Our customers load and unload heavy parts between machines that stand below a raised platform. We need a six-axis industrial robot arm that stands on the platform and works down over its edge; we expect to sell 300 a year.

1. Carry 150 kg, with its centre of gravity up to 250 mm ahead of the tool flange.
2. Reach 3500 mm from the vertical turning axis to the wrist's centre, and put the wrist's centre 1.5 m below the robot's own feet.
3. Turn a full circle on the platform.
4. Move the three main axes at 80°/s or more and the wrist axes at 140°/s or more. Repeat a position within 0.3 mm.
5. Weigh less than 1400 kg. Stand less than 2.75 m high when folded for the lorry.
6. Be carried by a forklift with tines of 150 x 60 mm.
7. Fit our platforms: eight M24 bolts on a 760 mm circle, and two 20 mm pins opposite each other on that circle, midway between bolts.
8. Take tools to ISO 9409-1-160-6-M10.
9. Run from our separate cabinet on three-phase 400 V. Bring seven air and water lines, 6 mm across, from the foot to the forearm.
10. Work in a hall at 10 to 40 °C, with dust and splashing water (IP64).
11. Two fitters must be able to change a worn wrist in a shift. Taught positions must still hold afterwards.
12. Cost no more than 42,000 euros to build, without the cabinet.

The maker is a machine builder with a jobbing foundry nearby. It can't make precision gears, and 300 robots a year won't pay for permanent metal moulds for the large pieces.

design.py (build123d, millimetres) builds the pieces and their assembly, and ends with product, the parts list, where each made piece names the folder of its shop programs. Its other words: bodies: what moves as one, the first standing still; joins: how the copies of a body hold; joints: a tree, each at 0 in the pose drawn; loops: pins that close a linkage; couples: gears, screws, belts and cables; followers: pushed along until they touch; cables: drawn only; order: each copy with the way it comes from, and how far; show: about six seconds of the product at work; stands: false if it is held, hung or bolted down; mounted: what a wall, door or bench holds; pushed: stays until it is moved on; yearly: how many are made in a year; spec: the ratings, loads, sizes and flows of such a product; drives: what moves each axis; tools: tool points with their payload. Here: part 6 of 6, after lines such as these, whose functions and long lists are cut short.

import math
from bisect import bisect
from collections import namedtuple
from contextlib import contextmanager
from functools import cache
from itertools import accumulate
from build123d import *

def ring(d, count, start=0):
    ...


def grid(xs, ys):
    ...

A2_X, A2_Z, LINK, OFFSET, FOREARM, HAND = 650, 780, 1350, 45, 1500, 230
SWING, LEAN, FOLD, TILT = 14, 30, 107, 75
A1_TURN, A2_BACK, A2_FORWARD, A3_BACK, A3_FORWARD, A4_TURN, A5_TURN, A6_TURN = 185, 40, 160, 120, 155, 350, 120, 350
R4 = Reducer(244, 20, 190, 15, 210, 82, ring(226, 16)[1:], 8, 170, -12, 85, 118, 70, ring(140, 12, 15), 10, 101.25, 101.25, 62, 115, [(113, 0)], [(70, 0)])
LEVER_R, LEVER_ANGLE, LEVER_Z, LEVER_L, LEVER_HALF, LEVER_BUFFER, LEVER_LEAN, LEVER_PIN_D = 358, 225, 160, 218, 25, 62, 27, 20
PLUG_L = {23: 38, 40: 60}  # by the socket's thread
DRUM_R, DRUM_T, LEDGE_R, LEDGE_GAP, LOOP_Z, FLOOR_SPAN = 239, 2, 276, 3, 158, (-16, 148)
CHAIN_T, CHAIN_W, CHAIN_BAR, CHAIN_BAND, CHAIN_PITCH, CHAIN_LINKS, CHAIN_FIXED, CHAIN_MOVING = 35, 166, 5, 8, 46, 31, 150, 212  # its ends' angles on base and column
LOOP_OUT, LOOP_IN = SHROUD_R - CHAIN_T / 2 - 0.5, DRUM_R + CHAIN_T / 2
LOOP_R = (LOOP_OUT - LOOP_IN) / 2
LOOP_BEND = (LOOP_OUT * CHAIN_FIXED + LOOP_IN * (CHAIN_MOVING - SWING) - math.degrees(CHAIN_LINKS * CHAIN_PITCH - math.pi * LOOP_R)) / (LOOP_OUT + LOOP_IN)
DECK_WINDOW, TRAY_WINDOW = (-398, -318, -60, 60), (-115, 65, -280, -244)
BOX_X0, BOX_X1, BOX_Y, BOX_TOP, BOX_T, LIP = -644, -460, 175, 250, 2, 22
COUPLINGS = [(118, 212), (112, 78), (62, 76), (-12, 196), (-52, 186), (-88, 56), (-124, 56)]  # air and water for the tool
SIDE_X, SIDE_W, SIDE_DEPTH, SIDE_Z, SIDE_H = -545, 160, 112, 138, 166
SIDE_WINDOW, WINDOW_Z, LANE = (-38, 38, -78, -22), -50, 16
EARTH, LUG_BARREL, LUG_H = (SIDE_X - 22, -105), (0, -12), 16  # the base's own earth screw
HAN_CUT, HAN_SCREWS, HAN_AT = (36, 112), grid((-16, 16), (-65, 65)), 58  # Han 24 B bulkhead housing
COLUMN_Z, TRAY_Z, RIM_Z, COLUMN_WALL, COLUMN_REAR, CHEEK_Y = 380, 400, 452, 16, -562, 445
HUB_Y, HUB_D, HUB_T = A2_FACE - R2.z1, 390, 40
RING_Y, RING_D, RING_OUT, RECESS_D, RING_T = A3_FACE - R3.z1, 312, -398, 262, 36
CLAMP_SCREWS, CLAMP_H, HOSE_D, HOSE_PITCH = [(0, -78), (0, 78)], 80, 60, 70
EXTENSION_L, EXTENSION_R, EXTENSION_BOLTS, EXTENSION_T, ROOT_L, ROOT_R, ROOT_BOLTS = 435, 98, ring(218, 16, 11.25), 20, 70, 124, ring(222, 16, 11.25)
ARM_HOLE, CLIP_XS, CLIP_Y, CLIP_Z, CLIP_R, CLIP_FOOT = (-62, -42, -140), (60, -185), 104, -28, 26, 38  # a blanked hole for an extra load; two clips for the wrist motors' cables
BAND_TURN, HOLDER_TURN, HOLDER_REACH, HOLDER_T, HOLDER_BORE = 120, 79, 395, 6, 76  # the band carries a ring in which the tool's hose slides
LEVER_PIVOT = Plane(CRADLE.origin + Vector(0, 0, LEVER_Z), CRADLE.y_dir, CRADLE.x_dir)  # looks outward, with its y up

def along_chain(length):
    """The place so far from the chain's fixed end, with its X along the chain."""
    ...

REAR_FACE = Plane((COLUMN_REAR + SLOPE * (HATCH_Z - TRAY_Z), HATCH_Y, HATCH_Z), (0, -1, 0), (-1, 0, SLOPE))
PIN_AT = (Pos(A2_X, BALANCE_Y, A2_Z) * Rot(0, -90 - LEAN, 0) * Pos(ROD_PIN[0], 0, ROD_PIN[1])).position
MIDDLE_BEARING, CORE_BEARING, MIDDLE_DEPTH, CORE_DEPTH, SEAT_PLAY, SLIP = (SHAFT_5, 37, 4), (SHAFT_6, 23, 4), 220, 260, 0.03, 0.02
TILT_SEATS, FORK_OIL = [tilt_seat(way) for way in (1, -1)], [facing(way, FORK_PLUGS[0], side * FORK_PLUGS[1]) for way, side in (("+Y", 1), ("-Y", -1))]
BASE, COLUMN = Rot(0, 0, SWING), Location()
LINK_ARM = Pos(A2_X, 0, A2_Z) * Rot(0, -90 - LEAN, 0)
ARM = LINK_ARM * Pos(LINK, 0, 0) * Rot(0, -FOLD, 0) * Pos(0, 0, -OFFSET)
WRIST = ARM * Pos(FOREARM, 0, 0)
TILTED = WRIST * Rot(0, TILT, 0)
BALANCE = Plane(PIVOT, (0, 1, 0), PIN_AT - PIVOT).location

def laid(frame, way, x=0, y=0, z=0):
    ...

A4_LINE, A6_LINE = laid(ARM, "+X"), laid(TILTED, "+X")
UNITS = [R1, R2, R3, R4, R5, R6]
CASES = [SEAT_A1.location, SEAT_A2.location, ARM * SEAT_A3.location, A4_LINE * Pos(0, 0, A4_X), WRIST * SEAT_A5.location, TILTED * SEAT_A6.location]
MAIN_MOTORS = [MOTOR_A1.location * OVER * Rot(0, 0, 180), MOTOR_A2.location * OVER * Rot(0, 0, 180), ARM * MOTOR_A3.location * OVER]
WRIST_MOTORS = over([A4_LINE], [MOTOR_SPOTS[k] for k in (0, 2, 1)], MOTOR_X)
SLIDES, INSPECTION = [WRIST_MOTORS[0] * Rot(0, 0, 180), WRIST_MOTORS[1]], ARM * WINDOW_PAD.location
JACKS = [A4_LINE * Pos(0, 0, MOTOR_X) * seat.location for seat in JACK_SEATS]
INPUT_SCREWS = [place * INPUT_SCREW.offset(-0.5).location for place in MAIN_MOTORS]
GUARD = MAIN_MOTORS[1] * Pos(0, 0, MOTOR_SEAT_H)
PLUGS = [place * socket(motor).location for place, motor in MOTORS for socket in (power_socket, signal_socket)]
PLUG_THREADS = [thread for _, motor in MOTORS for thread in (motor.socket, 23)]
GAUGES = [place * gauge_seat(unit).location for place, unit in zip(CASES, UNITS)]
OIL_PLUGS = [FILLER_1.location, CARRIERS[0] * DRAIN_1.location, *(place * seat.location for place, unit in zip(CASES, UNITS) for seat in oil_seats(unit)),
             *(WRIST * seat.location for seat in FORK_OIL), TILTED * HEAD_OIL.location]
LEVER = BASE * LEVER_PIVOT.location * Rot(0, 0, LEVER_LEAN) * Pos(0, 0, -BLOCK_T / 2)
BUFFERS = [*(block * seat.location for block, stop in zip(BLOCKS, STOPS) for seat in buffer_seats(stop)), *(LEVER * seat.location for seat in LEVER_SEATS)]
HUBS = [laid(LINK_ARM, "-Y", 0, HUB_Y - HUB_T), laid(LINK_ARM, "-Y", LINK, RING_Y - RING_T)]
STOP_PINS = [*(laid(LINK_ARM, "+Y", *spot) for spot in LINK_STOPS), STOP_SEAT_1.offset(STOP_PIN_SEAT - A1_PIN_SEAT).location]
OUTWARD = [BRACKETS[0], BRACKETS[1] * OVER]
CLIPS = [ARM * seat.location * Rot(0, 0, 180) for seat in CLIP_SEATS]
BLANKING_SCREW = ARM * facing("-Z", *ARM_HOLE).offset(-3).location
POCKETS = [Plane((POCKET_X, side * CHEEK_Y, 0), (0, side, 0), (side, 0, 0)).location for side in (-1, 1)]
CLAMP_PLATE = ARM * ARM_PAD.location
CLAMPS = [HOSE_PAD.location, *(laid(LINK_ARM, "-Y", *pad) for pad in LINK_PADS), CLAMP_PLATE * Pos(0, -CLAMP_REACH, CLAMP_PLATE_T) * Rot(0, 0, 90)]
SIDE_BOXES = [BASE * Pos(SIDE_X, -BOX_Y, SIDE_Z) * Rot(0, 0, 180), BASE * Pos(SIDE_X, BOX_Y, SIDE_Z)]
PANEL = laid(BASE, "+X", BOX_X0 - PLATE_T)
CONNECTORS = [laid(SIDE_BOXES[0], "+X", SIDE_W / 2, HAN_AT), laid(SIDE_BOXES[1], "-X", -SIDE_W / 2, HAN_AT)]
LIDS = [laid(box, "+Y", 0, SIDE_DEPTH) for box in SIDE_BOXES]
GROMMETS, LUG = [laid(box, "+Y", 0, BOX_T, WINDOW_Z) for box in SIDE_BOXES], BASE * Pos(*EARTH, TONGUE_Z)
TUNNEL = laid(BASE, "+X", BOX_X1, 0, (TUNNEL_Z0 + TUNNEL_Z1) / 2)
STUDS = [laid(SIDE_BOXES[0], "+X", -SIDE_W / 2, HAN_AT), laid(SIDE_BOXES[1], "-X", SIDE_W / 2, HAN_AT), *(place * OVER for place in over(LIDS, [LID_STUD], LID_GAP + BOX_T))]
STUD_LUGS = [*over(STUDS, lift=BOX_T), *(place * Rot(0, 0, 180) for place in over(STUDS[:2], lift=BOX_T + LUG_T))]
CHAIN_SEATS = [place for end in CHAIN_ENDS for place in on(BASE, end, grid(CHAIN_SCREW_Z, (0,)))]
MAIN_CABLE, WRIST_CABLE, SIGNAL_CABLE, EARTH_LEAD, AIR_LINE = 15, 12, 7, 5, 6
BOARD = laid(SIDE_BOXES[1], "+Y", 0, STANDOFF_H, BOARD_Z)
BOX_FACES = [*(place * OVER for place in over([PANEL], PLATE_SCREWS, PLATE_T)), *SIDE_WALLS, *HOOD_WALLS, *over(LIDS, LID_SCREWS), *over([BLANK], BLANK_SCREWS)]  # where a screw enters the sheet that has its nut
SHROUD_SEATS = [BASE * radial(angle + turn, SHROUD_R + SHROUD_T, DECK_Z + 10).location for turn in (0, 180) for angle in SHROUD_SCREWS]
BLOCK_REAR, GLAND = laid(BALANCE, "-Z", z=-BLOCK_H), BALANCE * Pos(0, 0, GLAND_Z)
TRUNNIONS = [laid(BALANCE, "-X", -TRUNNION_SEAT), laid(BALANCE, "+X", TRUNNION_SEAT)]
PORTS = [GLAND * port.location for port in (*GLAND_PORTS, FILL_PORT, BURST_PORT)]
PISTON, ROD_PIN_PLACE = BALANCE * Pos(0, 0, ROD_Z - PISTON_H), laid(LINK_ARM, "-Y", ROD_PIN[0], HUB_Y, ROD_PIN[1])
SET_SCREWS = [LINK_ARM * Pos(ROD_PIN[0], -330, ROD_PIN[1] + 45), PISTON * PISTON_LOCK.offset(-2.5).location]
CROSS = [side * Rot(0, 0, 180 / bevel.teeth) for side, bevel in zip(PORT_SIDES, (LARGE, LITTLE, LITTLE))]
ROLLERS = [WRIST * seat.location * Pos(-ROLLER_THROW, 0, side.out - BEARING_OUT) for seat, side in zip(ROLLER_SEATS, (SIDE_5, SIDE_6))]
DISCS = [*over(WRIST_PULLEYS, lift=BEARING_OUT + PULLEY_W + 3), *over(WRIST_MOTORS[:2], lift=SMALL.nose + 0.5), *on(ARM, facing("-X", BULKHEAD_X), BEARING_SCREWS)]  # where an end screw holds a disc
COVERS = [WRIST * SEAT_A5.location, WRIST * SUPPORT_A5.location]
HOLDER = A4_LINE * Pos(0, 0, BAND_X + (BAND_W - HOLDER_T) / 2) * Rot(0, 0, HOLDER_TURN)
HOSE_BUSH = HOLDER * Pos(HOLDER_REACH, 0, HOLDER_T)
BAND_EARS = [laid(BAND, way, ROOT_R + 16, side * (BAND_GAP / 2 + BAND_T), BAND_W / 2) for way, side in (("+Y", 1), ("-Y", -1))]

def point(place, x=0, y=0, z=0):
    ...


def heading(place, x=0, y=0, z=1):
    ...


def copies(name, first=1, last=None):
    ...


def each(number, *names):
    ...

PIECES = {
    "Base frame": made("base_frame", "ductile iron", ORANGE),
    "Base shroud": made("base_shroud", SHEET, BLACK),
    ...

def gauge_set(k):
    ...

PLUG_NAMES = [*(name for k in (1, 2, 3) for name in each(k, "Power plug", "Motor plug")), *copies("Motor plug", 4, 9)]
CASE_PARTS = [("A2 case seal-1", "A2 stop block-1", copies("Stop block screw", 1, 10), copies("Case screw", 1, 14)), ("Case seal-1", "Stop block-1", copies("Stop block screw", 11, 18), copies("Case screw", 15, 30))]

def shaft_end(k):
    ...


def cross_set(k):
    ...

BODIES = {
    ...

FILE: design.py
    "wrist": [*each(1, "Wrist fork", "A4 reducer carrier", "Neck sleeve", "Neck seal", "A5 reducer case", "Support bearing outer", "A5 cartridge", "Bevel cartridge", "A5 belt cover", "Belt cover", "Roller post",
                    "A5 roller screw", "A6 roller screw"), *copies("A4 carrier screw", 1, 12), *copies("A5 case screw", 1, 12), "Small dowel-2", "Small dowel-4", *copies("Oil plug", 7, 8),
              *(name for k in (1, 2) for name in each(k, "A5 shaft bearing outer", "Cross seal", "Wrist belt", "Roller hub", "Tilt buffer")),
              *copies("Cartridge screw", 1, 12), *copies("A5 cover screw", 1, 9), *copies("Cover screw", 1, 9), *copies("Cross bearing outer", 1, 4), *gauge_set(5)],
    "A5 shaft": [*each(1, "A5 shaft", "A5 shaft pulley", "A5 coupling", "A5 stub", "Stub seal", "A5 driving bevel", "Pulley bearing inner"), *copies("Tube key", 3, 6), *copies("Core bearing outer", 1, 2),
                 *(name for k in (1, 2) for name in each(k, "A5 shaft bearing inner", "Front needle bearing", "Middle bearing inner"))],
    "A5 cross shaft": ["A5 cross shaft-1", "A5 driven bevel-1", *cross_set(1)],
    "A5 input": ["A5 reducer input-1", "Wrist pulley-4", *shaft_end(4)],
    "A5 roller": ["Tension roller-1"],
    "A6 shaft": [*each(1, "A6 shaft", "A6 coupling", "A6 stub", "A6 bevel", "Motor coupling"), "Wrist motor rotor-3", *copies("Shaft key", 1, 2), *copies("Shaft key", 9, 10), *copies("Core bearing inner", 1, 2),
                 *copies("Thrust bearing", 1, 3)],
    "A6 cross shaft": ["A6 cross shaft-1", "A6 bevel-2", "Gear spacer-1", *cross_set(2)],
    "A6 roller": ["Tension roller-2"],
    "head": [*each(1, "Wrist head", "A5 reducer carrier", "Tilt trunnion", "Support bearing inner", "A6 reducer case", "A6 input bearing outer"), *copies("A5 carrier screw", 1, 8), *copies("Trunnion screw", 1, 6),
             *copies("Cross bearing outer", 5, 6), "Cross seal-3", *copies("A6 case screw", 1, 12), "Small dowel-3", "Small dowel-5", "Oil plug-9", *gauge_set(6)],
    "A6 transfer shaft": ["A6 cross shaft-2", "A6 bevel-3", "Gear spacer-2", *cross_set(3)],
    "A6 input": ["A6 reducer input-1", "A6 bevel-4", "A6 input bearing inner-1"],
    "flange": ["Tool flange-1", "A6 reducer carrier-1", "Small dowel-6", *copies("Flange screw", 1, 8)],
}


def pressed(name, *seats):
    return [[f"{name}-{k + 1}", seat, "press"] for k, seat in enumerate(seats)]


SLEEVES, CROSS_SHAFTS = ("A5 cartridge-1", "Bevel cartridge-1", "Tilt trunnion-1"), ("A5 cross shaft-1", "A6 cross shaft-1", "A6 cross shaft-2")
JOINS = [
    # seams of the boxes, the fork pockets, the guard, the shell, the loop's floor and drum and the hose's holder are MAG or TIG welded
    *([*each(1, name, seat), "weld"] for name, seat in (("Box floor", "Box body"), ("Rear dish", "Rear shell"), ("Front dish", "Front shell"), ("Guard tube", "Guard ring"), ("Loop floor", "Base shroud"),
                                                        ("Drum flange", "Loop drum"), ("Drum ledge", "Loop drum"), ("Hose holder", "Hose band"))),
    *([f"Side box end-{k}", "Power box-1" if k < 3 else "Data box-1", "weld"] for k in (1, 2, 3, 4)),
    *([f"Pocket floor-{k}", f"Fork pocket-{k}", "weld"] for k in (1, 2)),
    *pressed("Clinch nut", *["Box body-1"] * 18, *["Power box-1"] * 4, *["Data box-1"] * 4, *["Box hood-1"] * 4),
    *pressed("Chain nut", *["Tie bracket-1"] * 3, *["Loop drum-1"] * 3),
    *pressed("Standoff", *["Data box-1"] * 4), *pressed("Earth stud", "Power box-1", "Data box-1", *copies("Side box lid", 1, 2)),
    *([name, "Box body-1", "snap"] for name in each(1, "Power grommet", "Data grommet", "Tunnel grommet")), ["Hose bush-1", "Hose holder-1", "snap"],
    *([name, "Piston-1", "snap"] for name in copies("Guide band", 1, 2)),  # split rings
    *([f"Lid gasket-{k}", f"Side box lid-{k}", "glue"] for k in (1, 2)),  # self-adhesive
    *pressed("Carrier cap", *(f"A{k} reducer carrier-1" for k in (1, 2, 3))),
    # stop pins, trunnion pins and the bearings' outer rings in aluminium get anaerobic retainer as well as their press
    *pressed("Dowel", *(f"A{k} reducer carrier-1" for k in (1, 2, 3)), *["Column-1"] * 4), *pressed("Case dowel", *(f"A{k} reducer case-1" for k in (1, 2, 3))),
    *pressed("Small dowel", *(f"A{k} reducer {part}-1" for part in ("case", "carrier") for k in (4, 5, 6)), *["Arm extension-1"] * 2, *["Arm-1"] * 2),
    *pressed("Stop pin", "Link arm-1", "Link arm-1", "Column-1"), *pressed("Trunnion pin", *["Trunnion block-1"] * 2),
    *pressed("Trunnion bush", *copies("Trunnion bracket", 1, 2)), *pressed("Trunnion cap", *copies("Trunnion bracket", 1, 2)),
    *([*each(1, name, seat), "press"] for name, seat in (
        ("Lever pin", "Base frame"), ("Input seal", "Column"), ("Stem bearing outer", "Column"), ("Rod seal", "Gland"), ("Rod bush", "Gland"), ("Wiper", "Gland"),
        ("Rear needle bearing", "A4 shaft"), ("A4 shaft bearing inner", "A4 shaft"), ("A4 shaft bearing outer", "Arm"), ("Neck seal", "Neck sleeve"), ("Stub seal", "A5 stub"),
        ("A5 driven bevel", "A5 cross shaft"), ("Support bearing inner", "Tilt trunnion"), ("A6 input bearing inner", "A6 reducer input"), ("A6 input bearing outer", "Wrist head"),
        ("Pulley bearing inner", "A5 shaft pulley"))),
    *pressed("Front needle bearing", *["A5 stub-1"] * 2), *pressed("A5 shaft bearing inner", *["A5 stub-1"] * 2), *pressed("A5 shaft bearing outer", *["Neck sleeve-1"] * 2),
    *pressed("A6 bevel", "A6 stub-1", *CROSS_SHAFTS[1:], "A6 reducer input-1"), *pressed("Cross seal", *SLEEVES),
    *pressed("Cross bearing inner", *(shaft for shaft in CROSS_SHAFTS for _ in range(2))), *pressed("Cross bearing outer", *(sleeve for sleeve in SLEEVES for _ in range(2))),
    # anaerobic retainer, of medium strength: a puller takes them off; a shrunk gear would pinch the needle bearing under it
    *([name, "A4 shaft-1", "glue"] for name in copies("Middle bearing outer", 1, 2)), *([name, "A5 shaft-1", "glue"] for name in copies("Core bearing outer", 1, 2)),
    *([*each(1, name, seat), "glue"] for name, seat in (("A4 shaft pulley", "A4 shaft"), ("A5 shaft pulley", "A5 shaft"), ("Motor coupling", "A6 shaft"),
                                                        ("A5 coupling", "A5 stub"), ("A6 coupling", "A6 stub"), ("A5 driving bevel", "A5 stub"))),
    ["Piston seal-1", "Piston-1", "press"], ["Shaft key-1", "A6 shaft-1", "press"],  # the ring is stretched into its groove, and the key is a tight N9 fit in its seat
    ["Hose band-1", "Wrist root-1", "clamp"],
]


def hinge(name, parent, place, travel=None, moves=None):
    """About the place's Z."""
    return {"name": name, "type": "hinge", "on": parent, "moves": moves or name, "at": point(place), "axis": heading(place), **({"range": list(travel)} if travel else {})}


A2_AXIS, A3_AXIS, A5_AXIS = laid(LINK_ARM, "+Y", 0, HUB_Y), laid(LINK_ARM, "+Y", LINK, RING_Y), laid(WRIST, "+Y")
# All six ranges are the controller's. Stops back up A1, A2, A3 and A5; A4 and A6 can turn on for ever.
JOINTS = [
    hinge("A1", "base", Pos(0, 0, COLUMN_Z), (SWING - A1_TURN, SWING + A1_TURN), "column"),
    hinge("A2", "column", A2_AXIS, (LEAN - A2_BACK, LEAN + A2_FORWARD), "link arm"),
    hinge("A3", "link arm", A3_AXIS, (FOLD - A3_BACK, FOLD + A3_FORWARD), "arm"),
    hinge("A4", "arm", CASES[3], (-A4_TURN, A4_TURN), "wrist"),
    hinge("A5", "wrist", A5_AXIS, (-TILT - A5_TURN, A5_TURN - TILT), "head"),
    hinge("A6", "head", CASES[5], (-A6_TURN, A6_TURN), "flange"),
    hinge("A1 rotor", "column", MAIN_MOTORS[0]), hinge("A2 rotor", "column", MAIN_MOTORS[1]), hinge("A3 rotor", "arm", MAIN_MOTORS[2]),
    hinge("A4 rotor", "arm", WRIST_MOTORS[0]), hinge("A4 shaft", "arm", A4_LINE),
    hinge("A5 rotor", "arm", WRIST_MOTORS[1]), hinge("A5 shaft", "wrist", A4_LINE), hinge("A5 cross shaft", "wrist", CROSS[0]), hinge("A5 input", "wrist", CASES[4]),
    hinge("A6 shaft", "wrist", A4_LINE), hinge("A6 cross shaft", "wrist", CROSS[1]), hinge("A6 transfer shaft", "head", CROSS[2]), hinge("A6 input", "head", CASES[5]),
    hinge("A5 roller", "wrist", ROLLERS[0]), hinge("A6 roller", "wrist", ROLLERS[1]), hinge("stop lever", "base", BASE * LEVER_PIVOT.location, (-2 * LEVER_LEAN, 0)),
    hinge("cylinder", "column", laid(BALANCE, "+X")),
    {"name": "rod", "type": "slide", "on": "cylinder", "moves": "rod", "at": point(GLAND), "axis": heading(BALANCE)},
]


def geared(follows, drive, ratio, first, second, **more):
    return {"follows": follows, "drive": drive, "ratio": ratio, "between": [first, second], **more}


def belted(follows, drive, first, second, belt):
    return {"follows": follows, "drive": drive, "between": [first, second], "belt": belt}


# The A5 and A6 trains also turn when an axis before them does, and the controller takes that out; here each follows its own axis only
COUPLES = [
    *(geared(f"A{k} rotor", f"A{k}", sign * UNITS[k - 1].ratio, f"A{k} input gear-1", f"A{k} reducer carrier-1", unit=True) for k, sign in ((1, 1), (2, -1), (3, -1))),
    *(geared(shaft, f"A{k}", -UNITS[k - 1].ratio, f"A{k} reducer input-1", f"A{k} reducer carrier-1", unit=True) for k, shaft in ((4, "A4 shaft"), (5, "A5 input"), (6, "A6 input"))),
    belted("A4 rotor", "A4 shaft", "A4 motor pulley-1", "A4 shaft pulley-1", "Arm belt-1"),
    # each wrist belt is set to 380 N by its roller: A5's peak pulls with 700 N, so the slack side stays taut
    belted("A5 cross shaft", "A5 input", "Wrist pulley-1", "Wrist pulley-4", "Wrist belt-1"),
    geared("A5 shaft", "A5 cross shaft", 1, "A5 driving bevel-1", "A5 driven bevel-1"),
    belted("A5 rotor", "A5 shaft", "A5 motor pulley-1", "A5 shaft pulley-1", "Arm belt-2"),
    geared("A6 transfer shaft", "A6 input", -1, "A6 bevel-3", "A6 bevel-4"),
    belted("A6 cross shaft", "A6 transfer shaft", "Wrist pulley-2", "Wrist pulley-3", "Wrist belt-2"),
    geared("A6 shaft", "A6 cross shaft", 1, "A6 bevel-1", "A6 bevel-2"),
    belted("A5 roller", "A5 input", "Tension roller-1", "Wrist pulley-4", "Wrist belt-1"),
    belted("A6 roller", "A6 transfer shaft", "Tension roller-2", "Wrist pulley-3", "Wrist belt-2"),
]

# The motor's torque at standstill, through the reducer at 0.8 and each belt or mitre pair at 0.97, up to the reducer's own rating; speeds at 3000 rpm.
# The A6 motor turns with A5 as well as with A4
DRIVES = [{"joint": f"A{k + 1}", "by": each(k % 3 + 1, f"{kind} motor stator", f"{kind} motor rotor"), "rated": rated, "peak": peak, "speed": round(18000 / UNITS[k].ratio), "brake": True,
           **({"with": "A4"} if k > 3 else {})}
          for k, (kind, rated, peak) in enumerate([("Main", 4900, 9000), ("Main", 5760, 12000), ("Main", 4900, 9000), ("Wrist", 980, 1800), ("Wrist", 840, 1800), ("Wrist", 650, 1000)])]


# ---------------------------------------------------------------- order of assembly


def put(names, place=None, travel=120, way=(0, 0, 1)):
    """Brings copies in from the place's Z, or from another way in its frame."""
    step = {"put": [names] if isinstance(names, str) else names}
    return step if place is None else {**step, "from": heading(place, *way), "travel": round(travel)}


def steer(names, place, *moves):
    """Brings copies in by several moves, given in the place's frame from the seat outward."""
    return {**put(names), "path": [[round(a - b, 3) for a, b in zip(point(place, *move), point(place))] for move in moves]}


def built_aside(name, steps, place, travel, way=(0, 0, 1)):
    return [{"group": name, "steps": steps}, put("@" + name, place, travel, way)]


BACK, SIDE = (0, 0, -1), (1, 0, 0)


def from_all_round(spots, lift, *names):
    """A ring of screws on the forearm, each brought in from the side, after its washer if it has one."""
    return [steer(f"{name}-{k + 1}", A4_LINE, (0, 0, lift), (x, y, 0)) for k, (x, y) in enumerate(spots) for name in names]


def reducer(k):
    return each(1, f"A{k} reducer case", f"A{k} reducer carrier", *([f"A{k} reducer input"] if k > 3 else []))


def bearing(name, k=1):
    return each(k, f"{name} inner", f"{name} outer")


def motor(kind, k):
    return each(k, *(f"{kind} motor {part}" for part in ("stator", "rotor", "brake", "resolver")))


def fit_gauge(k):
    """The pin is pressed until its groove stands out of the nose, takes its clip from the side, and springs back with it."""
    place = GAUGES[k - 1]
    clip = steer(f"Gauge clip-{k}", place, (0, 0, -4.5), (-12, 0, 0))
    steps = [put(f"Gauge cartridge-{k}"), *(put(name, place, 45) for name in each(k, "Gauge spring", "Gauge pin")), clip]
    return [*built_aside(f"gauge {k}", steps, place, 45), put(f"Gauge cap-{k}", place, 45)]


def fit_oil_plugs(*numbers):
    return [put(f"Oil plug-{n}", OIL_PLUGS[n - 1], 30) for n in numbers]


def fit_main_motor(k):
    place = MAIN_MOTORS[k - 1]
    return [*built_aside(f"A{k} motor", [put(motor("Main", k)), put(f"A{k} input gear-1", place, 80), put(f"Gear screw-{k}", INPUT_SCREWS[k - 1], 20)], place, 620, BACK), put(copies("Main motor screw", 4 * k - 3, 4 * k), place, 340, BACK)]


def fit_main_reducer(k):
    """A2 or A3, with its stop block."""
    place, (seal, block, under, beside) = CASES[k - 1], CASE_PARTS[k - 2]
    return [*built_aside(f"A{k} reducer", [put(reducer(k)), put(f"Case dowel-{k}", place, 90, BACK), put(seal, place, 90, BACK), put(f"Carrier cap-{k}", place, 20), put(f"Dowel-{k}", place, 40),
                                           *fit_gauge(k), *fit_oil_plugs(2 * k - 1, 2 * k)], place, 300),
            put(beside, place), *built_aside(f"A{k} stop", [put(block), *(put(f"Buffer-{b}", BUFFERS[b - 1], 30) for b in (2 * k - 3, 2 * k - 2))], place, 80), put(under, place)]


def fit_hub(k):
    place = HUBS[k - 1]
    return [*(put(copies(name, 12 * k - 11, 12 * k), place, 360) for name in ("Hub washer", "Hub screw")), *built_aside(f"hub cap {k}", [put(f"Hub cap-{k}"), put(f"Cap seal-{k}", place, 30, BACK)], place, 360), put(copies("Cap screw", 3 * k - 2, 3 * k), place, 360)]


def fit_shaft_end(k):
    return [put(name, DISCS[k - 1], 30) for name in shaft_end(k)]


def cross_group(k, gear):
    """A sleeve with its seal, shaft, bearings and mitre gear."""
    place = CROSS[k - 1]
    return [put(SLEEVES[k - 1]), put(f"Cross seal-{k}", place, 40), put(bearing("Cross bearing", 2 * k), place, 30), put(CROSS_SHAFTS[k - 1], place, 190, BACK), put(bearing("Cross bearing", 2 * k - 1), place, 80, BACK),
            *([put(f"Gear spacer-{k - 1}", place, 60, BACK)] if k > 1 else []), put(copies("Shaft key", 2 * k + 1, 2 * k + 2), place, 60, SIDE), put(gear, place, 50, BACK)]


def fit_wrist_belt(k, pulleys, cover, screws):
    """The belt goes over the open pulleys, then come their flanges, and the roller that tensions it."""
    place, name = COVERS[k - 1], f"A{k + 4}"
    return [*(put(f"Wrist pulley-{n}", place, 40) for n in pulleys), put(f"Wrist belt-{k}", place, 40), *(step for n in pulleys for step in fit_shaft_end(n)), *([put("Roller post-1", place, 100)] if k == 1 else []),
            put(each(k, "Roller hub", "Tension roller"), place, 70), put(f"{name} roller screw-1", place, 110), put(cover, place, 100), put(copies(screws, 1, 9), place, 110)]


def fit_tube_bearings(name, depth):
    """One from each end, on a drift."""
    return [put(bearing(name, 1), A4_LINE, depth + 10, BACK), put(bearing(name, 2), A4_LINE, depth + 10)]


def fit_belt_motor(k):
    """The slack belt is led on to the pulley through its window. The jack screws tension it until it sounds right there, and the slide is clamped."""
    four = 4 * k - 3, 4 * k
    bench = [put(motor("Wrist", k)), put(f"Motor slide-{k}", A4_LINE, 60), put(copies("Wrist motor screw", *four), A4_LINE, 230, BACK), put(f"A{k + 3} motor pulley-1", A4_LINE, 60), *fit_shaft_end(k + 4)]
    return [*built_aside(f"A{k + 3} motor", bench, A4_LINE, 100, BACK), put(copies("Jack screw", 2 * k - 1, 2 * k), JACKS[k - 1], 30),
            *(put(copies(name, *four), A4_LINE, 230, BACK) for name in ("Slide washer", "Slide screw"))]


def fit_stud(k, *lugs):
    place = STUDS[k - 1]
    return [put(f"Earth stud-{k}", place, 20, BACK), *(put(f"Stud lug-{n}", place, 25) for n in lugs), put(f"Stud nut-{k}", place, 25)]


def fit_side_box(k, name):
    box, plug, lid = SIDE_BOXES[k - 1], CONNECTORS[k - 1], LIDS[k - 1]
    inside = [put(copies("Standoff", 1, 4), BOARD, 30, BACK)] if k == 2 else []
    board = [put("Resolver board-1", BOARD), put(copies("Board screw", 1, 4), BOARD)] if k == 2 else []
    return [*built_aside(name, [put(f"{name.capitalize()}-1"), put(copies("Clinch nut", 15 + 4 * k, 18 + 4 * k), lid, 20, BACK), *inside, put(f"Side box end-{2 * k - 1}", box, 30, BACK),
                                put(f"Side box end-{2 * k}", box, 30), *fit_stud(k, k, k + 4), *board, put(("Heavy connector-1", "Data connector-1")[k - 1], plug, 50),
                                put(copies("Connector screw", 4 * k - 3, 4 * k), plug, 50),
                                steer(copies("Connector nut", 4 * k - 3, 4 * k), plug, (0, 0, -30), (120, 0, 0))], box, 60, (0, 1, 0)),
            put(copies("Box screw", 4 * k - 3, 4 * k), lid, 130), put(f"{name.split()[0].capitalize()} grommet-1", lid, 130),
            *built_aside(f"lid {k}", [put(f"Side box lid-{k}"), *fit_stud(k + 2, k + 2), put(f"Lid gasket-{k}", lid, 20, BACK), put(copies("Lid spacer", 4 * k - 3, 4 * k), lid, 20, BACK)], lid, 30),
            put(copies("Box screw", 9 + 4 * k, 12 + 4 * k), lid, 30)]


COUNTERBALANCE_STEPS = [
    put("Trunnion block-1"), *(put(f"Trunnion pin-{k + 1}", place, 70) for k, place in enumerate(TRUNNIONS)),
    *(step for k in (1, 2) for step in built_aside(f"oil pipe {k}", [put(f"Oil pipe-{k}"), put(f"Pipe seal-{2 * k - 1}", BALANCE, 20, BACK), put(f"Pipe seal-{2 * k}", BALANCE, 20)], BALANCE, 40)),
    *built_aside("barrel", [put("Barrel-1"), put("Barrel seal-1", BALANCE, 30)], BALANCE, 450),
    *built_aside("piston", [put("Piston rod-1"), put("Piston-1", BALANCE, 50, BACK), put("Set screw-2", SET_SCREWS[1], 40), put("Piston seal-1", BALANCE, 40, BACK),
                            put("Guide band-1", BALANCE, 30, BACK), put("Guide band-2", BALANCE, 40)], BALANCE, 400),
    *built_aside("gland", [put("Gland-1"), put("Rod bush-1", BALANCE, 50), put("Wiper-1", BALANCE, 20), put("Rod seal-1", BALANCE, 40, BACK), *(put(f"Port seal-{k}", PORTS[k], 20) for k in (1, 2, 3)),
                           *(put(name, port, 30) for name, port in zip(each(1, "Bleed plug", "Pressure gauge", "Filling valve", "Bursting disc"), PORTS))], BALANCE, 500),
    put(copies("Tie rod", 1, 4), BLOCK_REAR, 560), put(copies("Tie rod nut", 1, 4), BLOCK_REAR, 40), put(copies("Accumulator seal", 1, 2), BLOCK_REAR, 50), put(copies("Accumulator", 1, 2), BLOCK_REAR, 50),
    put(copies("Shell stay", 1, 3), BLOCK_REAR, 340), put(copies("Shell stay", 4, 6), BALANCE, 420),
    *built_aside("rear shell", [put("Rear shell-1"), put("Rear dish-1", BLOCK_REAR, 30)], BLOCK_REAR, 360), put(copies("Shell screw", 1, 3), BLOCK_REAR, 30),
    *built_aside("front shell", [put("Front shell-1"), put("Front dish-1", BALANCE, 30)], BALANCE, 900), put(copies("Shell screw", 4, 6), BALANCE, 30),
    *(step for k, place in enumerate(OUTWARD) for step in built_aside(f"bracket {k + 1}", [put(f"Trunnion bracket-{k + 1}"), put(f"Trunnion bush-{k + 1}", place, 50, BACK), put(f"Trunnion cap-{k + 1}", place, 20)], place, 70)),
]
WRIST_STEPS = [
    put("Wrist fork-1"), *(put(f"Tilt buffer-{k + 1}", WRIST * seat.location, 20) for k, seat in enumerate(TILT_SEATS)), *fit_oil_plugs(7, 8),
    *built_aside("drive line", [
        put("Neck sleeve-1"), put("Neck seal-1", A4_LINE, 40),
        *built_aside("A5 stub", [put("A5 stub-1"), put(bearing("A5 shaft bearing", 1), A4_LINE, 50), put("Stub seal-1", A4_LINE, 30), put("Front needle bearing-1", A4_LINE, 30),
                                 put("Front needle bearing-2", A4_LINE, 30, BACK)], A4_LINE, 100),  # pressed home by the bearing's outer ring
        put(bearing("A5 shaft bearing", 2), A4_LINE, 80, BACK),  # pressed by both rings, with stub and sleeve on the anvil
        put("Tube key-6", A4_LINE, 40, SIDE), put("A5 driving bevel-1", A4_LINE, 50), put("A6 stub-1", A4_LINE, 170),
        put("Thrust bearing-3", A4_LINE, 40), steer("Shaft key-10", A4_LINE, (4, 0, 0), (0, 0, 40)), put("A6 bevel-1", A4_LINE, 40),
        put("Thrust bearing-2", A4_LINE, 50, BACK), steer("Shaft key-9", A4_LINE, (4, 0, 0), (0, 0, -40)), put("A6 coupling-1", A4_LINE, 50, BACK),
        steer("Tube key-5", A4_LINE, (3, 0, 0), (0, 0, -90)), put("A5 coupling-1", A4_LINE, 90, BACK)], A4_LINE, 200, BACK),
    *built_aside("A4 reducer", [put(reducer(4)), put("Small dowel-1", A4_LINE, 30, BACK), put("Small dowel-4", A4_LINE, 30), *fit_gauge(4)], A4_LINE, 100, BACK), put(copies("A4 carrier screw", 1, 12), A4_LINE, 140, BACK),
    *built_aside("A5 reducer", [put(reducer(5)), put("Small dowel-2", CASES[4], 50, BACK), put("Small dowel-5", CASES[4], 30, BACK)], CASES[4], 80), put(copies("A5 case screw", 1, 12), CASES[4], 80), *fit_gauge(5),
    {"group": "head", "steps": [
        put("Wrist head-1"), *fit_oil_plugs(9),
        *built_aside("A6 drive", [put(reducer(6)), put("Small dowel-3", A6_LINE, 40, BACK), put("Small dowel-6", A6_LINE, 30), put(bearing("A6 input bearing"), A6_LINE, 60, BACK),
                                  put("A6 bevel-4", A6_LINE, 40, BACK), *fit_gauge(6)], A6_LINE, 160),
        put(copies("A6 case screw", 1, 12), A6_LINE, 70), put("Tool flange-1", A6_LINE, 30), put(copies("Flange screw", 1, 8), A6_LINE, 60)]},
    steer("@head", TILTED, (0, -5.3, 0), (260, 0, 0)), put(copies("A5 carrier screw", 1, 8), CASES[4], 110),
    *built_aside("trunnion", [*cross_group(3, "A6 bevel-3"), put(bearing("Support bearing"), CROSS[2], 110, BACK)], CROSS[2], 130), put(copies("Trunnion screw", 1, 6), CROSS[2], 100),
    *built_aside("A5 cartridge", cross_group(1, "A5 driven bevel-1"), CROSS[0], 130), put(copies("Cartridge screw", 1, 6), CROSS[0], 90),
    *built_aside("A6 cartridge", cross_group(2, "A6 bevel-2"), CROSS[1], 130), put(copies("Cartridge screw", 7, 12), CROSS[1], 60),
    *fit_wrist_belt(1, (1, 4), "A5 belt cover-1", "A5 cover screw"), *fit_wrist_belt(2, (2, 3), "Belt cover-1", "Cover screw"),
]
ARM_STEPS = [
    put("Arm-1"), put(bearing("A4 shaft bearing"), A4_LINE, 140, BACK), *(put(name, A4_LINE, 140, BACK) for k in (7, 8) for name in shaft_end(k)),
    *built_aside("A4 shaft", [put("A4 shaft-1"), *fit_tube_bearings("Middle bearing", MIDDLE_DEPTH), put("Rear needle bearing-1", A4_LINE, 30, BACK), put("Tube key-2", A4_LINE, 20, SIDE)], A4_LINE, 760),
    steer("Tube key-1", A4_LINE, (6, 0, 0), (0, 0, -120)), put("A4 shaft pulley-1", A4_LINE, 130, BACK),
    *built_aside("extension", [put("Arm extension-1"), put("Small dowel-7", A4_LINE, 30, BACK), put("Small dowel-8", A4_LINE, 30)], A4_LINE, 580),
    *from_all_round(EXTENSION_BOLTS, 50, "Flange washer", "Extension screw"),
    put("Wrist root-1", A4_LINE, 140), put(copies("Flange washer", 17, 32), A4_LINE, 110), put(copies("Root screw", 1, 16), A4_LINE, 110),
    *built_aside("hose band", [put("Hose band-1"), put("Hose holder-1", HOLDER, 30, SIDE), put("Hose bush-1", HOLDER, 30)], A4_LINE, 140), put("Band screw-1", BAND_EARS[0], 40), put("Band nut-1", BAND_EARS[1], 20),
    *built_aside("A5 shaft", [put("A5 shaft-1"), *fit_tube_bearings("Core bearing", CORE_DEPTH), put("Tube key-4", A4_LINE, 20, SIDE)], A4_LINE, 1350),
    *built_aside("A6 shaft", [put("A6 shaft-1"), put("Shaft key-2", A4_LINE, 20, SIDE)], A4_LINE, 1400),
    put("Arm belt-1", A4_LINE, 70, BACK), steer("Tube key-3", A4_LINE, (3, 0, 0), (0, 0, -100)),
    *built_aside("A5 pulley", [put("A5 shaft pulley-1"), put(bearing("Pulley bearing"), A4_LINE, 30, BACK)], A4_LINE, 100, BACK), put("Thrust bearing-1", A4_LINE, 90, BACK),
    steer("Shaft key-1", A4_LINE, (3.6, 0, 0), (0, 0, -70)), put("Motor coupling-1", A4_LINE, 80, BACK),
    put("Arm belt-2", A4_LINE, 50, BACK), put(copies("Small dowel", 9, 10), A4_LINE, 30, BACK), put("Motor plate-1", A4_LINE, 40, BACK), put(copies("Motor plate screw", 1, 4), A4_LINE, 40, BACK),
    *fit_belt_motor(1), *fit_belt_motor(2), put("Inspection cover-1", INSPECTION, 30), put(copies("Inspection screw", 1, 6), INSPECTION, 30),
    put(motor("Wrist", 3), A4_LINE, 240, BACK), put(copies("A6 motor screw", 1, 4), A4_LINE, 230, BACK),
    *built_aside("wrist", WRIST_STEPS, A4_LINE, 140), *from_all_round(R4.case_bolts, 37, "A4 case screw"),
    *fit_main_reducer(3), *fit_main_motor(3), put("Blanking screw-1", BLANKING_SCREW, 30), put(copies("Cable clip", 1, 2), CLIPS[0], 30), put(copies("Clip screw", 1, 2), CLIPS[0], 80),
    put("Clamp plate-1", CLAMP_PLATE, 200), put(copies("Clamp plate screw", 1, 2), CLAMP_PLATE, 200), put("Hose clamp-4", CLAMP_PLATE, 200), put(copies("Arm clamp screw", 1, 2), CLAMP_PLATE, 200),
]
ORDER = [
    put("Base frame-1"),  # the base stands on trestles
    *built_aside("tie bracket", [put("Tie bracket-1"), put(copies("Chain nut", 1, 3), CHAIN_SEATS[0], 15, BACK)], BASE, 40), put(copies("Tie bracket screw", 1, 2), BASE, 220),
    *built_aside("stop lever", [put("Stop lever-1"), *(put(f"Buffer-{k + 1}", BUFFERS[k], 30) for k in (4, 5))], LEVER, 160, (0, 1, 0)), put("Lever pin-1", LEVER, 130),
    *built_aside("column", [
        put("Column-1"), put("Stop pin-3", STOP_PINS[2], 90), put("Input seal-1", CASES[1], 130), put(bearing("Stem bearing"), CASES[1], 130), put(copies("Dowel", 4, 7), COLUMN, 40),
        *built_aside("A1 reducer", [put(reducer(1)), put("Case dowel-1", CASES[0], 80, BACK), put("Dowel-1", CASES[0], 40), put("Carrier cap-1", CASES[0], 40),
                                    put("A1 case seal-1", CASES[0], 40, BACK), *fit_oil_plugs(2)], CASES[0], 200),
        put(copies("A1 case screw", 1, 16), CASES[0], 150),
        *built_aside("loop drum", [put("Loop drum-1"), put(copies("Chain nut", 4, 6), CHAIN_SEATS[3], 15, BACK), put("Drum flange-1", COLUMN, 20), put("Drum ledge-1", COLUMN, 20, BACK)], CASES[0], 130),
        put(copies("Drum screw", 1, 4), CASES[0], 260), *fit_gauge(1), *fit_oil_plugs(1)], BASE, 240),
    put(copies("A1 carrier screw", 1, 12), CASES[0], 320), *fit_main_reducer(2), *fit_main_motor(1),
    *built_aside("guard", [put("Guard ring-1"), put("Guard tube-1", GUARD, 20)], GUARD, 340, BACK), *fit_main_motor(2),
    put("Hose clamp-1", CLAMPS[0], 100), put(copies("Clamp screw", 1, 2), CLAMPS[0], 100),
    *built_aside("link arm", [put("Link arm-1"), *(put(f"Stop pin-{k + 1}", place, 90) for k, place in enumerate(STOP_PINS[:2])), put(copies("Hose clamp", 2, 3), CLAMPS[1], 30),
                              put(copies("Clamp screw", 3, 6), CLAMPS[1], 100)], HUBS[0], 400), *fit_hub(1),
    {"group": "counterbalance", "steps": COUNTERBALANCE_STEPS}, steer("@counterbalance", COLUMN, (0, 0, 22), (-400, 0, 0), (0, 0, 300), (0, -700, 0)),
    put(copies("Bracket washer", 1, 6), COLUMN, 280), put(copies("Bracket screw", 1, 6), COLUMN, 280), put("Rod eye-1", BALANCE, 400),  # the rod is turned into the eye
    put("Eye spacer-1", LINK_ARM, 110, (-1, 0, 0)), steer("Eye spacer-2", LINK_ARM, (0, 0, 76), (-110, 0, 0)),
    put("Rod pin-1", ROD_PIN_PLACE, 300), put("Set screw-1", SET_SCREWS[0], 40), put("Pin cap-1", ROD_PIN_PLACE, 60), put("Pin cap screw-1", ROD_PIN_PLACE, 60),
    *built_aside("arm", ARM_STEPS, A3_AXIS, 300), *fit_hub(2),
    *(steer(name, place, (0, 0, 30), (-400, 0, 0)) if k < 2 else put(name, place, 30) for k, (name, place) in enumerate(zip(PLUG_NAMES, PLUGS))),
    {**put(each(1, "Chain outer run", "Chain inner run")), "in_place": "wound"}, put(copies("Chain screw", 1, 3), CHAIN_SEATS[0], 60), put(copies("Chain screw", 4, 6), CHAIN_SEATS[3], 320),
    *built_aside("connector box", [put("Box body-1"), *(put(f"Clinch nut-{k + 1}", place, 15, BACK) for k, place in enumerate(BOX_FACES[:18])), put("Box floor-1", BASE, 20, BACK),
                                   put("Tunnel grommet-1", TUNNEL, 20)], BASE, 220, (-1, 0, 0)),
    put(copies("Floor screw", 1, 4), BASE, 240), put("Earth lug-1", BASE, 240), put("Earth screw-1", BASE, 240), *fit_side_box(1, "power box"), *fit_side_box(2, "data box"),
    *built_aside("connector plate", [put("Connector plate-1"), put(copies("Bulkhead coupling", 1, 7), PANEL, 30, BACK), put(copies("Lock nut", 1, 7), PANEL, 20)], PANEL, 40, BACK),
    put(copies("Panel screw", 1, 6), PANEL, 30, BACK),
    *built_aside("hood", [put("Box hood-1"), put(copies("Clinch nut", 27, 30), BASE, 15, BACK), put("Blanking plate-1", BASE, 20), put(copies("Box screw", 21, 24), BASE, 20)], BASE, 40),
    put(copies("Box screw", 9, 10), LIDS[0], 30), put(copies("Box screw", 11, 12), LIDS[1], 30),
    put("Hatch cover-1", REAR_FACE.location, 30), put(copies("Hatch screw", 1, 6), REAR_FACE.location, 30),
    *(step for k, place in enumerate(POCKETS) for step in (*built_aside(f"fork pocket {k + 1}", [put(f"Fork pocket-{k + 1}"), put(f"Pocket floor-{k + 1}", COLUMN, 90, BACK)], place, 60, SIDE),
                                                           put(copies("Pocket screw", 8 * k + 1, 8 * k + 8), place, 220, SIDE))),
    # the shroud goes on last, as it comes off first for the floor bolts, the A1 cartridge and the drain
    *built_aside("shroud with floor", [put("Base shroud-1"), put("Loop floor-1", BASE, 240)], BASE, 620, (0, 1, 0)), put("Base shroud-2", BASE, 520, (0, -1, 0)),
    *(put(f"Shroud screw-{k + 1}", place, 30) for k, place in enumerate(SHROUD_SEATS)),
]


# ---------------------------------------------------------------- harness and hoses


def gate(body, frame, spot, along, across=(0, 1, 0)):
    """A place that a bundle passes, with its Z along the bundle."""
    way = Vector(along).normalized()
    return body, frame * Plane(spot, Vector(across) - way * way.dot(Vector(across)), way).location


def through(gates, lane=(0, 0)):
    return [[body, point(place, *lane), heading(place)] for body, place in gates]


def in_clamp(body, k, side):
    return gate(body, CLAMPS[k], (0, side * HOSE_PITCH / 2, CLAMP_H / 2), (1, 0, 0))


def into_plug(k, body):
    return gate(body, PLUGS[k], (0, 0, PLUG_L[PLUG_THREADS[k]]), BACK)


LANE_OFF = 34  # power runs so far to one side in the tunnel, and signals to the other
TRUNK = [gate("base", BASE, (-470, 0, 66), SIDE), gate("base", BASE, (-435, 0, 66), SIDE), gate("base", BASE, (-356, 0, 135), (0, 0, 1))]
WINDOW_GATE = (SIDE_X - LANE_OFF, SIDE_Z + WINDOW_Z)
FROM_POWER = [gate("base", BASE, (SIDE_X - 65, LANE_OFF - BOX_Y - HAN_AT, SIDE_Z), SIDE), *(gate("base", BASE, (WINDOW_GATE[0], y - BOX_Y, WINDOW_GATE[1]), (0, 1, 0), (-1, 0, 0)) for y in (-4, 4))]
FROM_DATA = [gate("base", BASE, (WINDOW_GATE[0], BOX_Y - y, WINDOW_GATE[1]), (0, -1, 0), SIDE) for y in (-4, 4)]
TO_TUB = [gate("column", COLUMN, (-20, -190, 500), (0.1, 1, 0.1), (0, 0, 1)), gate("column", COLUMN, (-10, -72, 505), (0, 1, 0), (0, 0, 1))]
# Between their clamps both hoses hang in free loops that swing with the arm: 1000 and 1100 over the elbow, where A3 asks for 710 at most, and 1060 and 1120 round A2, which asks for 890
MOTOR_HOSE = [gate("column", COLUMN, (100, -300, 492), SIDE), in_clamp("column", 0, 1), gate("column", COLUMN, (630, -350, 545), (0.8, -0.3, 0.5)), in_clamp("link arm", 1, 1),
              gate("link arm", LINK_ARM, (700, -556, 10), (1, 0.04, 0.04)), in_clamp("link arm", 2, 1), gate("arm", ARM, (180, -550, -35), (0.85, -0.25, -0.45)),
              gate("arm", ARM, (365, -505, -25), (0.5, 0.75, 0.4)), in_clamp("arm", 3, 1), gate("arm", ARM, (235, 50, 211), (0, 1, 0), SIDE)]
TOOL_HOSE = [gate("column", COLUMN, (100, -370, 492), SIDE), in_clamp("column", 0, -1), gate("column", COLUMN, (640, -415, 500), (0.9, -0.25, 0.35)), in_clamp("link arm", 1, -1),
             gate("link arm", LINK_ARM, (700, -556, -60), (1, 0.04, 0.04)), in_clamp("link arm", 2, -1), gate("arm", ARM, (235, -645, -25), (0.9, 0.25, -0.3)),
             gate("arm", ARM, (440, -505, 55), (0.2, 0.85, 0.5)), in_clamp("arm", 3, -1), gate("arm", ARM, (480, 40, 290), (1, 0.3, 0.25)), gate("arm", HOSE_BUSH, (0, 0, -HOLDER_T / 2), (0, 0, 1), (0, -1, 0)),
             gate("arm", ARM, (1250, 150, 400), (1, 0.35, -0.35)), gate("arm", ARM, (1440, 225, 215), (0.45, 0.15, -0.9))]
ROUND_ARM = [gate("arm", ARM, (205, 140, 115), (-0.45, 0.1, -0.9)), *(gate("arm", clip, (0, CLIP_FOOT, CLIP_R + 4), SIDE, (0, 0, 1)) for clip in CLIPS)]
TO_A1 = [gate("column", COLUMN, (-50, 10, 570), (-0.6, 0.2, 0.8)), gate("column", COLUMN, (-235, 95, 660), (-0.45, 0.45, 0.8))]
TO_A2 = [gate("column", COLUMN, (-5, 5, 580), (-0.2, 0, 1)), gate("column", COLUMN, (-60, 70, 900), (0, 0.55, 0.85), SIDE), gate("column", COLUMN, (30, 340, 990), (0.6, 0.75, -0.25)),
         gate("column", COLUMN, (300, 470, 830), (0.9, 0.15, -0.4))]
LANES = grid((-LANE_OFF - LANE / 2, -LANE_OFF + LANE / 2), (LANE, 0, -LANE))
AIR_LANES, HOSE_LANES = grid((-10, 0, 10), (LANE, 0, -LANE)), ring(34, 8)
# The chain's rows, from the floor up, with a separator over each: six power cables, then the six resolver cables and the seven air lines in pairs
CHAIN_ROWS = [*[(MAIN_CABLE, [0])] * 3, *[(WRIST_CABLE, [0])] * 3, *[(SIGNAL_CABLE, [-5, 5])] * 3, *[(AIR_LINE, [-5, 5])] * 3, (AIR_LINE, [0])]
CHAIN_LANES = [(y, LOOP_Z + CHAIN_BAND + top - d / 2) for (d, ys), top in zip(CHAIN_ROWS, accumulate(d + 1.6 for d, _ in CHAIN_ROWS)) for y in ys]
HEADERS, LINK_HEADER, HEADER_H = grid((-42.5, -25.5, -8.5, 8.5, 25.5, 42.5), (34,)), (-15, -38), 11  # on the board: six resolvers, and the line to the cabinet

def round_loop(k):
    """Line k of the harness: through the chain, on round the drum and up through the column's tray."""
    (side, z), length = CHAIN_LANES[k], CHAIN_LINKS * CHAIN_PITCH
    x, y = TRAY_WINDOW[1] - 4 - (z - LOOP_Z), (TRAY_WINDOW[2] + TRAY_WINDOW[3]) / 2 + side
    climb = 270 + math.degrees(math.atan2(x - 75, -y))
    outer = LOOP_OUT * math.radians(CHAIN_FIXED - LOOP_BEND)
    inner, end = outer + math.pi * LOOP_R, length + LOOP_IN * math.radians(climb - CHAIN_MOVING)
    stations = [*(("base", s) for s in (-40, outer / 3, 2 * outer / 3, outer, (outer + inner) / 2)), *(("column", inner + (end - inner) * n / 6) for n in range(7))]
    return through([*(gate(body, BASE * along_chain(s), (0, side, z), SIDE) for body, s in stations),
                    gate("column", COLUMN, (x, y, min(z + 75, TRAY_Z - 5)), (0, 0, 1)), gate("column", COLUMN, (x, y, TRAY_Z + COLUMN_WALL + 4), (0, 0, 1))])


def motor_cable(axis, signal):
    """Power with brake, or resolver with winding sensor, from its box to the motor of axis 0 to 5."""
    k, (x, y) = 2 * axis + signal, LANES[axis]
    lane, slot = (-x if signal else x, y), HOSE_LANES[k - 4]
    start = through([gate("base", BOARD, (*HEADERS[axis], HEADER_H), (0, 0, 1))]) if signal else []
    way = start + through((FROM_DATA if signal else FROM_POWER) + TRUNK, lane) + round_loop(axis + 6 * signal)
    if axis < 2:
        way += through(TO_TUB + (TO_A1, TO_A2)[axis], (LANE * (signal - 0.5), LANE * (axis - 0.5)))
    else:
        way += through(MOTOR_HOSE + (ROUND_ARM if axis > 2 else []), slot)
    if axis > 2:
        way += through([gate("arm", PLUGS[k], (65, 0, 95), (-1, 0, 0))])
    way += through([into_plug(k, "column" if axis < 2 else "arm")])
    return {"d": SIGNAL_CABLE if signal else MAIN_CABLE if axis < 3 else WRIST_CABLE, "finish": "grey rubber" if signal else "black rubber", "through": way}


def air_line(k):
    start = through([gate("base", PANEL, (*COUPLINGS[k], 12), (0, 0, 1))])
    return {"d": AIR_LINE, "finish": "blue plastic", "through": start + through(TRUNK, AIR_LANES[k]) + round_loop(12 + k) + through(TOOL_HOSE, HOSE_LANES[k])}


def earth_lead(*gates):
    return {"d": EARTH_LEAD, "finish": "green plastic", "through": through(gates)}


def at_lug(place, way):
    return gate("base", place, (*LUG_BARREL, LUG_H), (0, 0, way))


#   600 V DC link from 3 x 400 V, fused at 32 A: six servo amplifiers, cut off by the two-channel stop circuit, through the power box's connector.
#     A1, A2, A3: 23 A at standstill, 50 A for a second, on 4 x 4 mm2 (15 mm cables), 70 A contacts and M40 plugs. A4, A5, A6: 8.3 A and 18 A, on 4 x 1.5 mm2 (12 mm) and M23 plugs.
#     Each motor is earthed by its fourth core; the base, each side box and each lid by a 6 mm2 lead on bare metal. The windings' sensors stop an overheated drive.
#   24 V, 6 A brake rail, dropped by the stop circuit: one output and one pair in each power cable (1.1 A main, 0.7 A wrist).
#   24 V, 0.3 A logic rail and the serial line, through the data box's connector to the board's J1; the board makes 5 V and 9 V.
#     J2 to J7: excitation, sine, cosine and winding sensor of A1 to A6 (7 mm cables).
#   Seven air and water lines from the plate's couplings end with the tool's hose.
CABLES = [
    *(motor_cable(axis, signal) for axis in range(6) for signal in (0, 1)),
    earth_lead(gate("base", CONNECTORS[0], (0, -46, -14), BACK), gate("base", BASE, (EARTH[0], -BOX_Y, SIDE_Z + WINDOW_Z), (0, 1, 0), SIDE), at_lug(LUG, -1)),
    *(earth_lead(gate("base", CONNECTORS[k], (0, 46, -14), BACK), at_lug(STUD_LUGS[k], -1)) for k in (0, 1)),
    *(earth_lead(at_lug(STUD_LUGS[k + 4], 1), at_lug(STUD_LUGS[k + 2], -1)) for k in (0, 1)),
    {"d": SIGNAL_CABLE, "finish": "grey rubber", "through": through([gate("base", BOARD, (*LINK_HEADER, HEADER_H), (0, 0, 1)), gate("base", CONNECTORS[1], (0, -40, -14), (0, 0, 1))])},
    *(air_line(k) for k in range(len(COUPLINGS))),
    *({"d": HOSE_D, "finish": "black rubber", "through": through(hose)} for hose in (MOTOR_HOSE, TOOL_HOSE)),
]

product = {
    "name": "Six-axis industrial robot, 150 kg, 3500 mm",
    "yearly": 300,
    "pieces": PIECES,
    "bodies": BODIES,
    "joins": JOINS,
    "joints": JOINTS,
    "loops": [{"between": ["rod", "link arm"], "at": [round(v, 3) for v in PIN_AT], "axis": [0, 1, 0]}],
    "couples": COUPLES,
    "followers": [{"joint": "stop lever", "between": ["Stop lever-1", "Stop pin-3"], "pushed": True}],
    "drives": DRIVES,
    "tools": [{"on": "Tool flange-1", "at": point(TILTED, HAND), "payload_kg": 150}],
    "cables": CABLES,
    "order": ORDER,
    "show": [{"move": {"A2": 45, "A3": 172, "A5": -20}, "seconds": 2.6},
             {"move": {"A1": 55, "A2": 70, "A3": 180, "A5": -28, "A6": 90}, "seconds": 1.1},
             {"move": {"A1": 10, "A2": 35, "A3": 170, "A4": 90, "A5": -60, "A6": 0}, "seconds": 1.1},
             {"move": {"A1": -50, "A2": 70, "A3": 180, "A4": 180, "A5": -122, "A6": -180}, "seconds": 1.3},
             {"move": {"A1": -20, "A2": 30, "A3": 185, "A4": 60, "A5": -75, "A6": -30}, "seconds": 1.2}],
    "stands": False,
    "mounted": ["Base frame-1"],
    "spec": {"grams": 1245000, "volts": 400, "ip": 64, "mates": [["Tool flange-1", "PCD 160"]]},
}
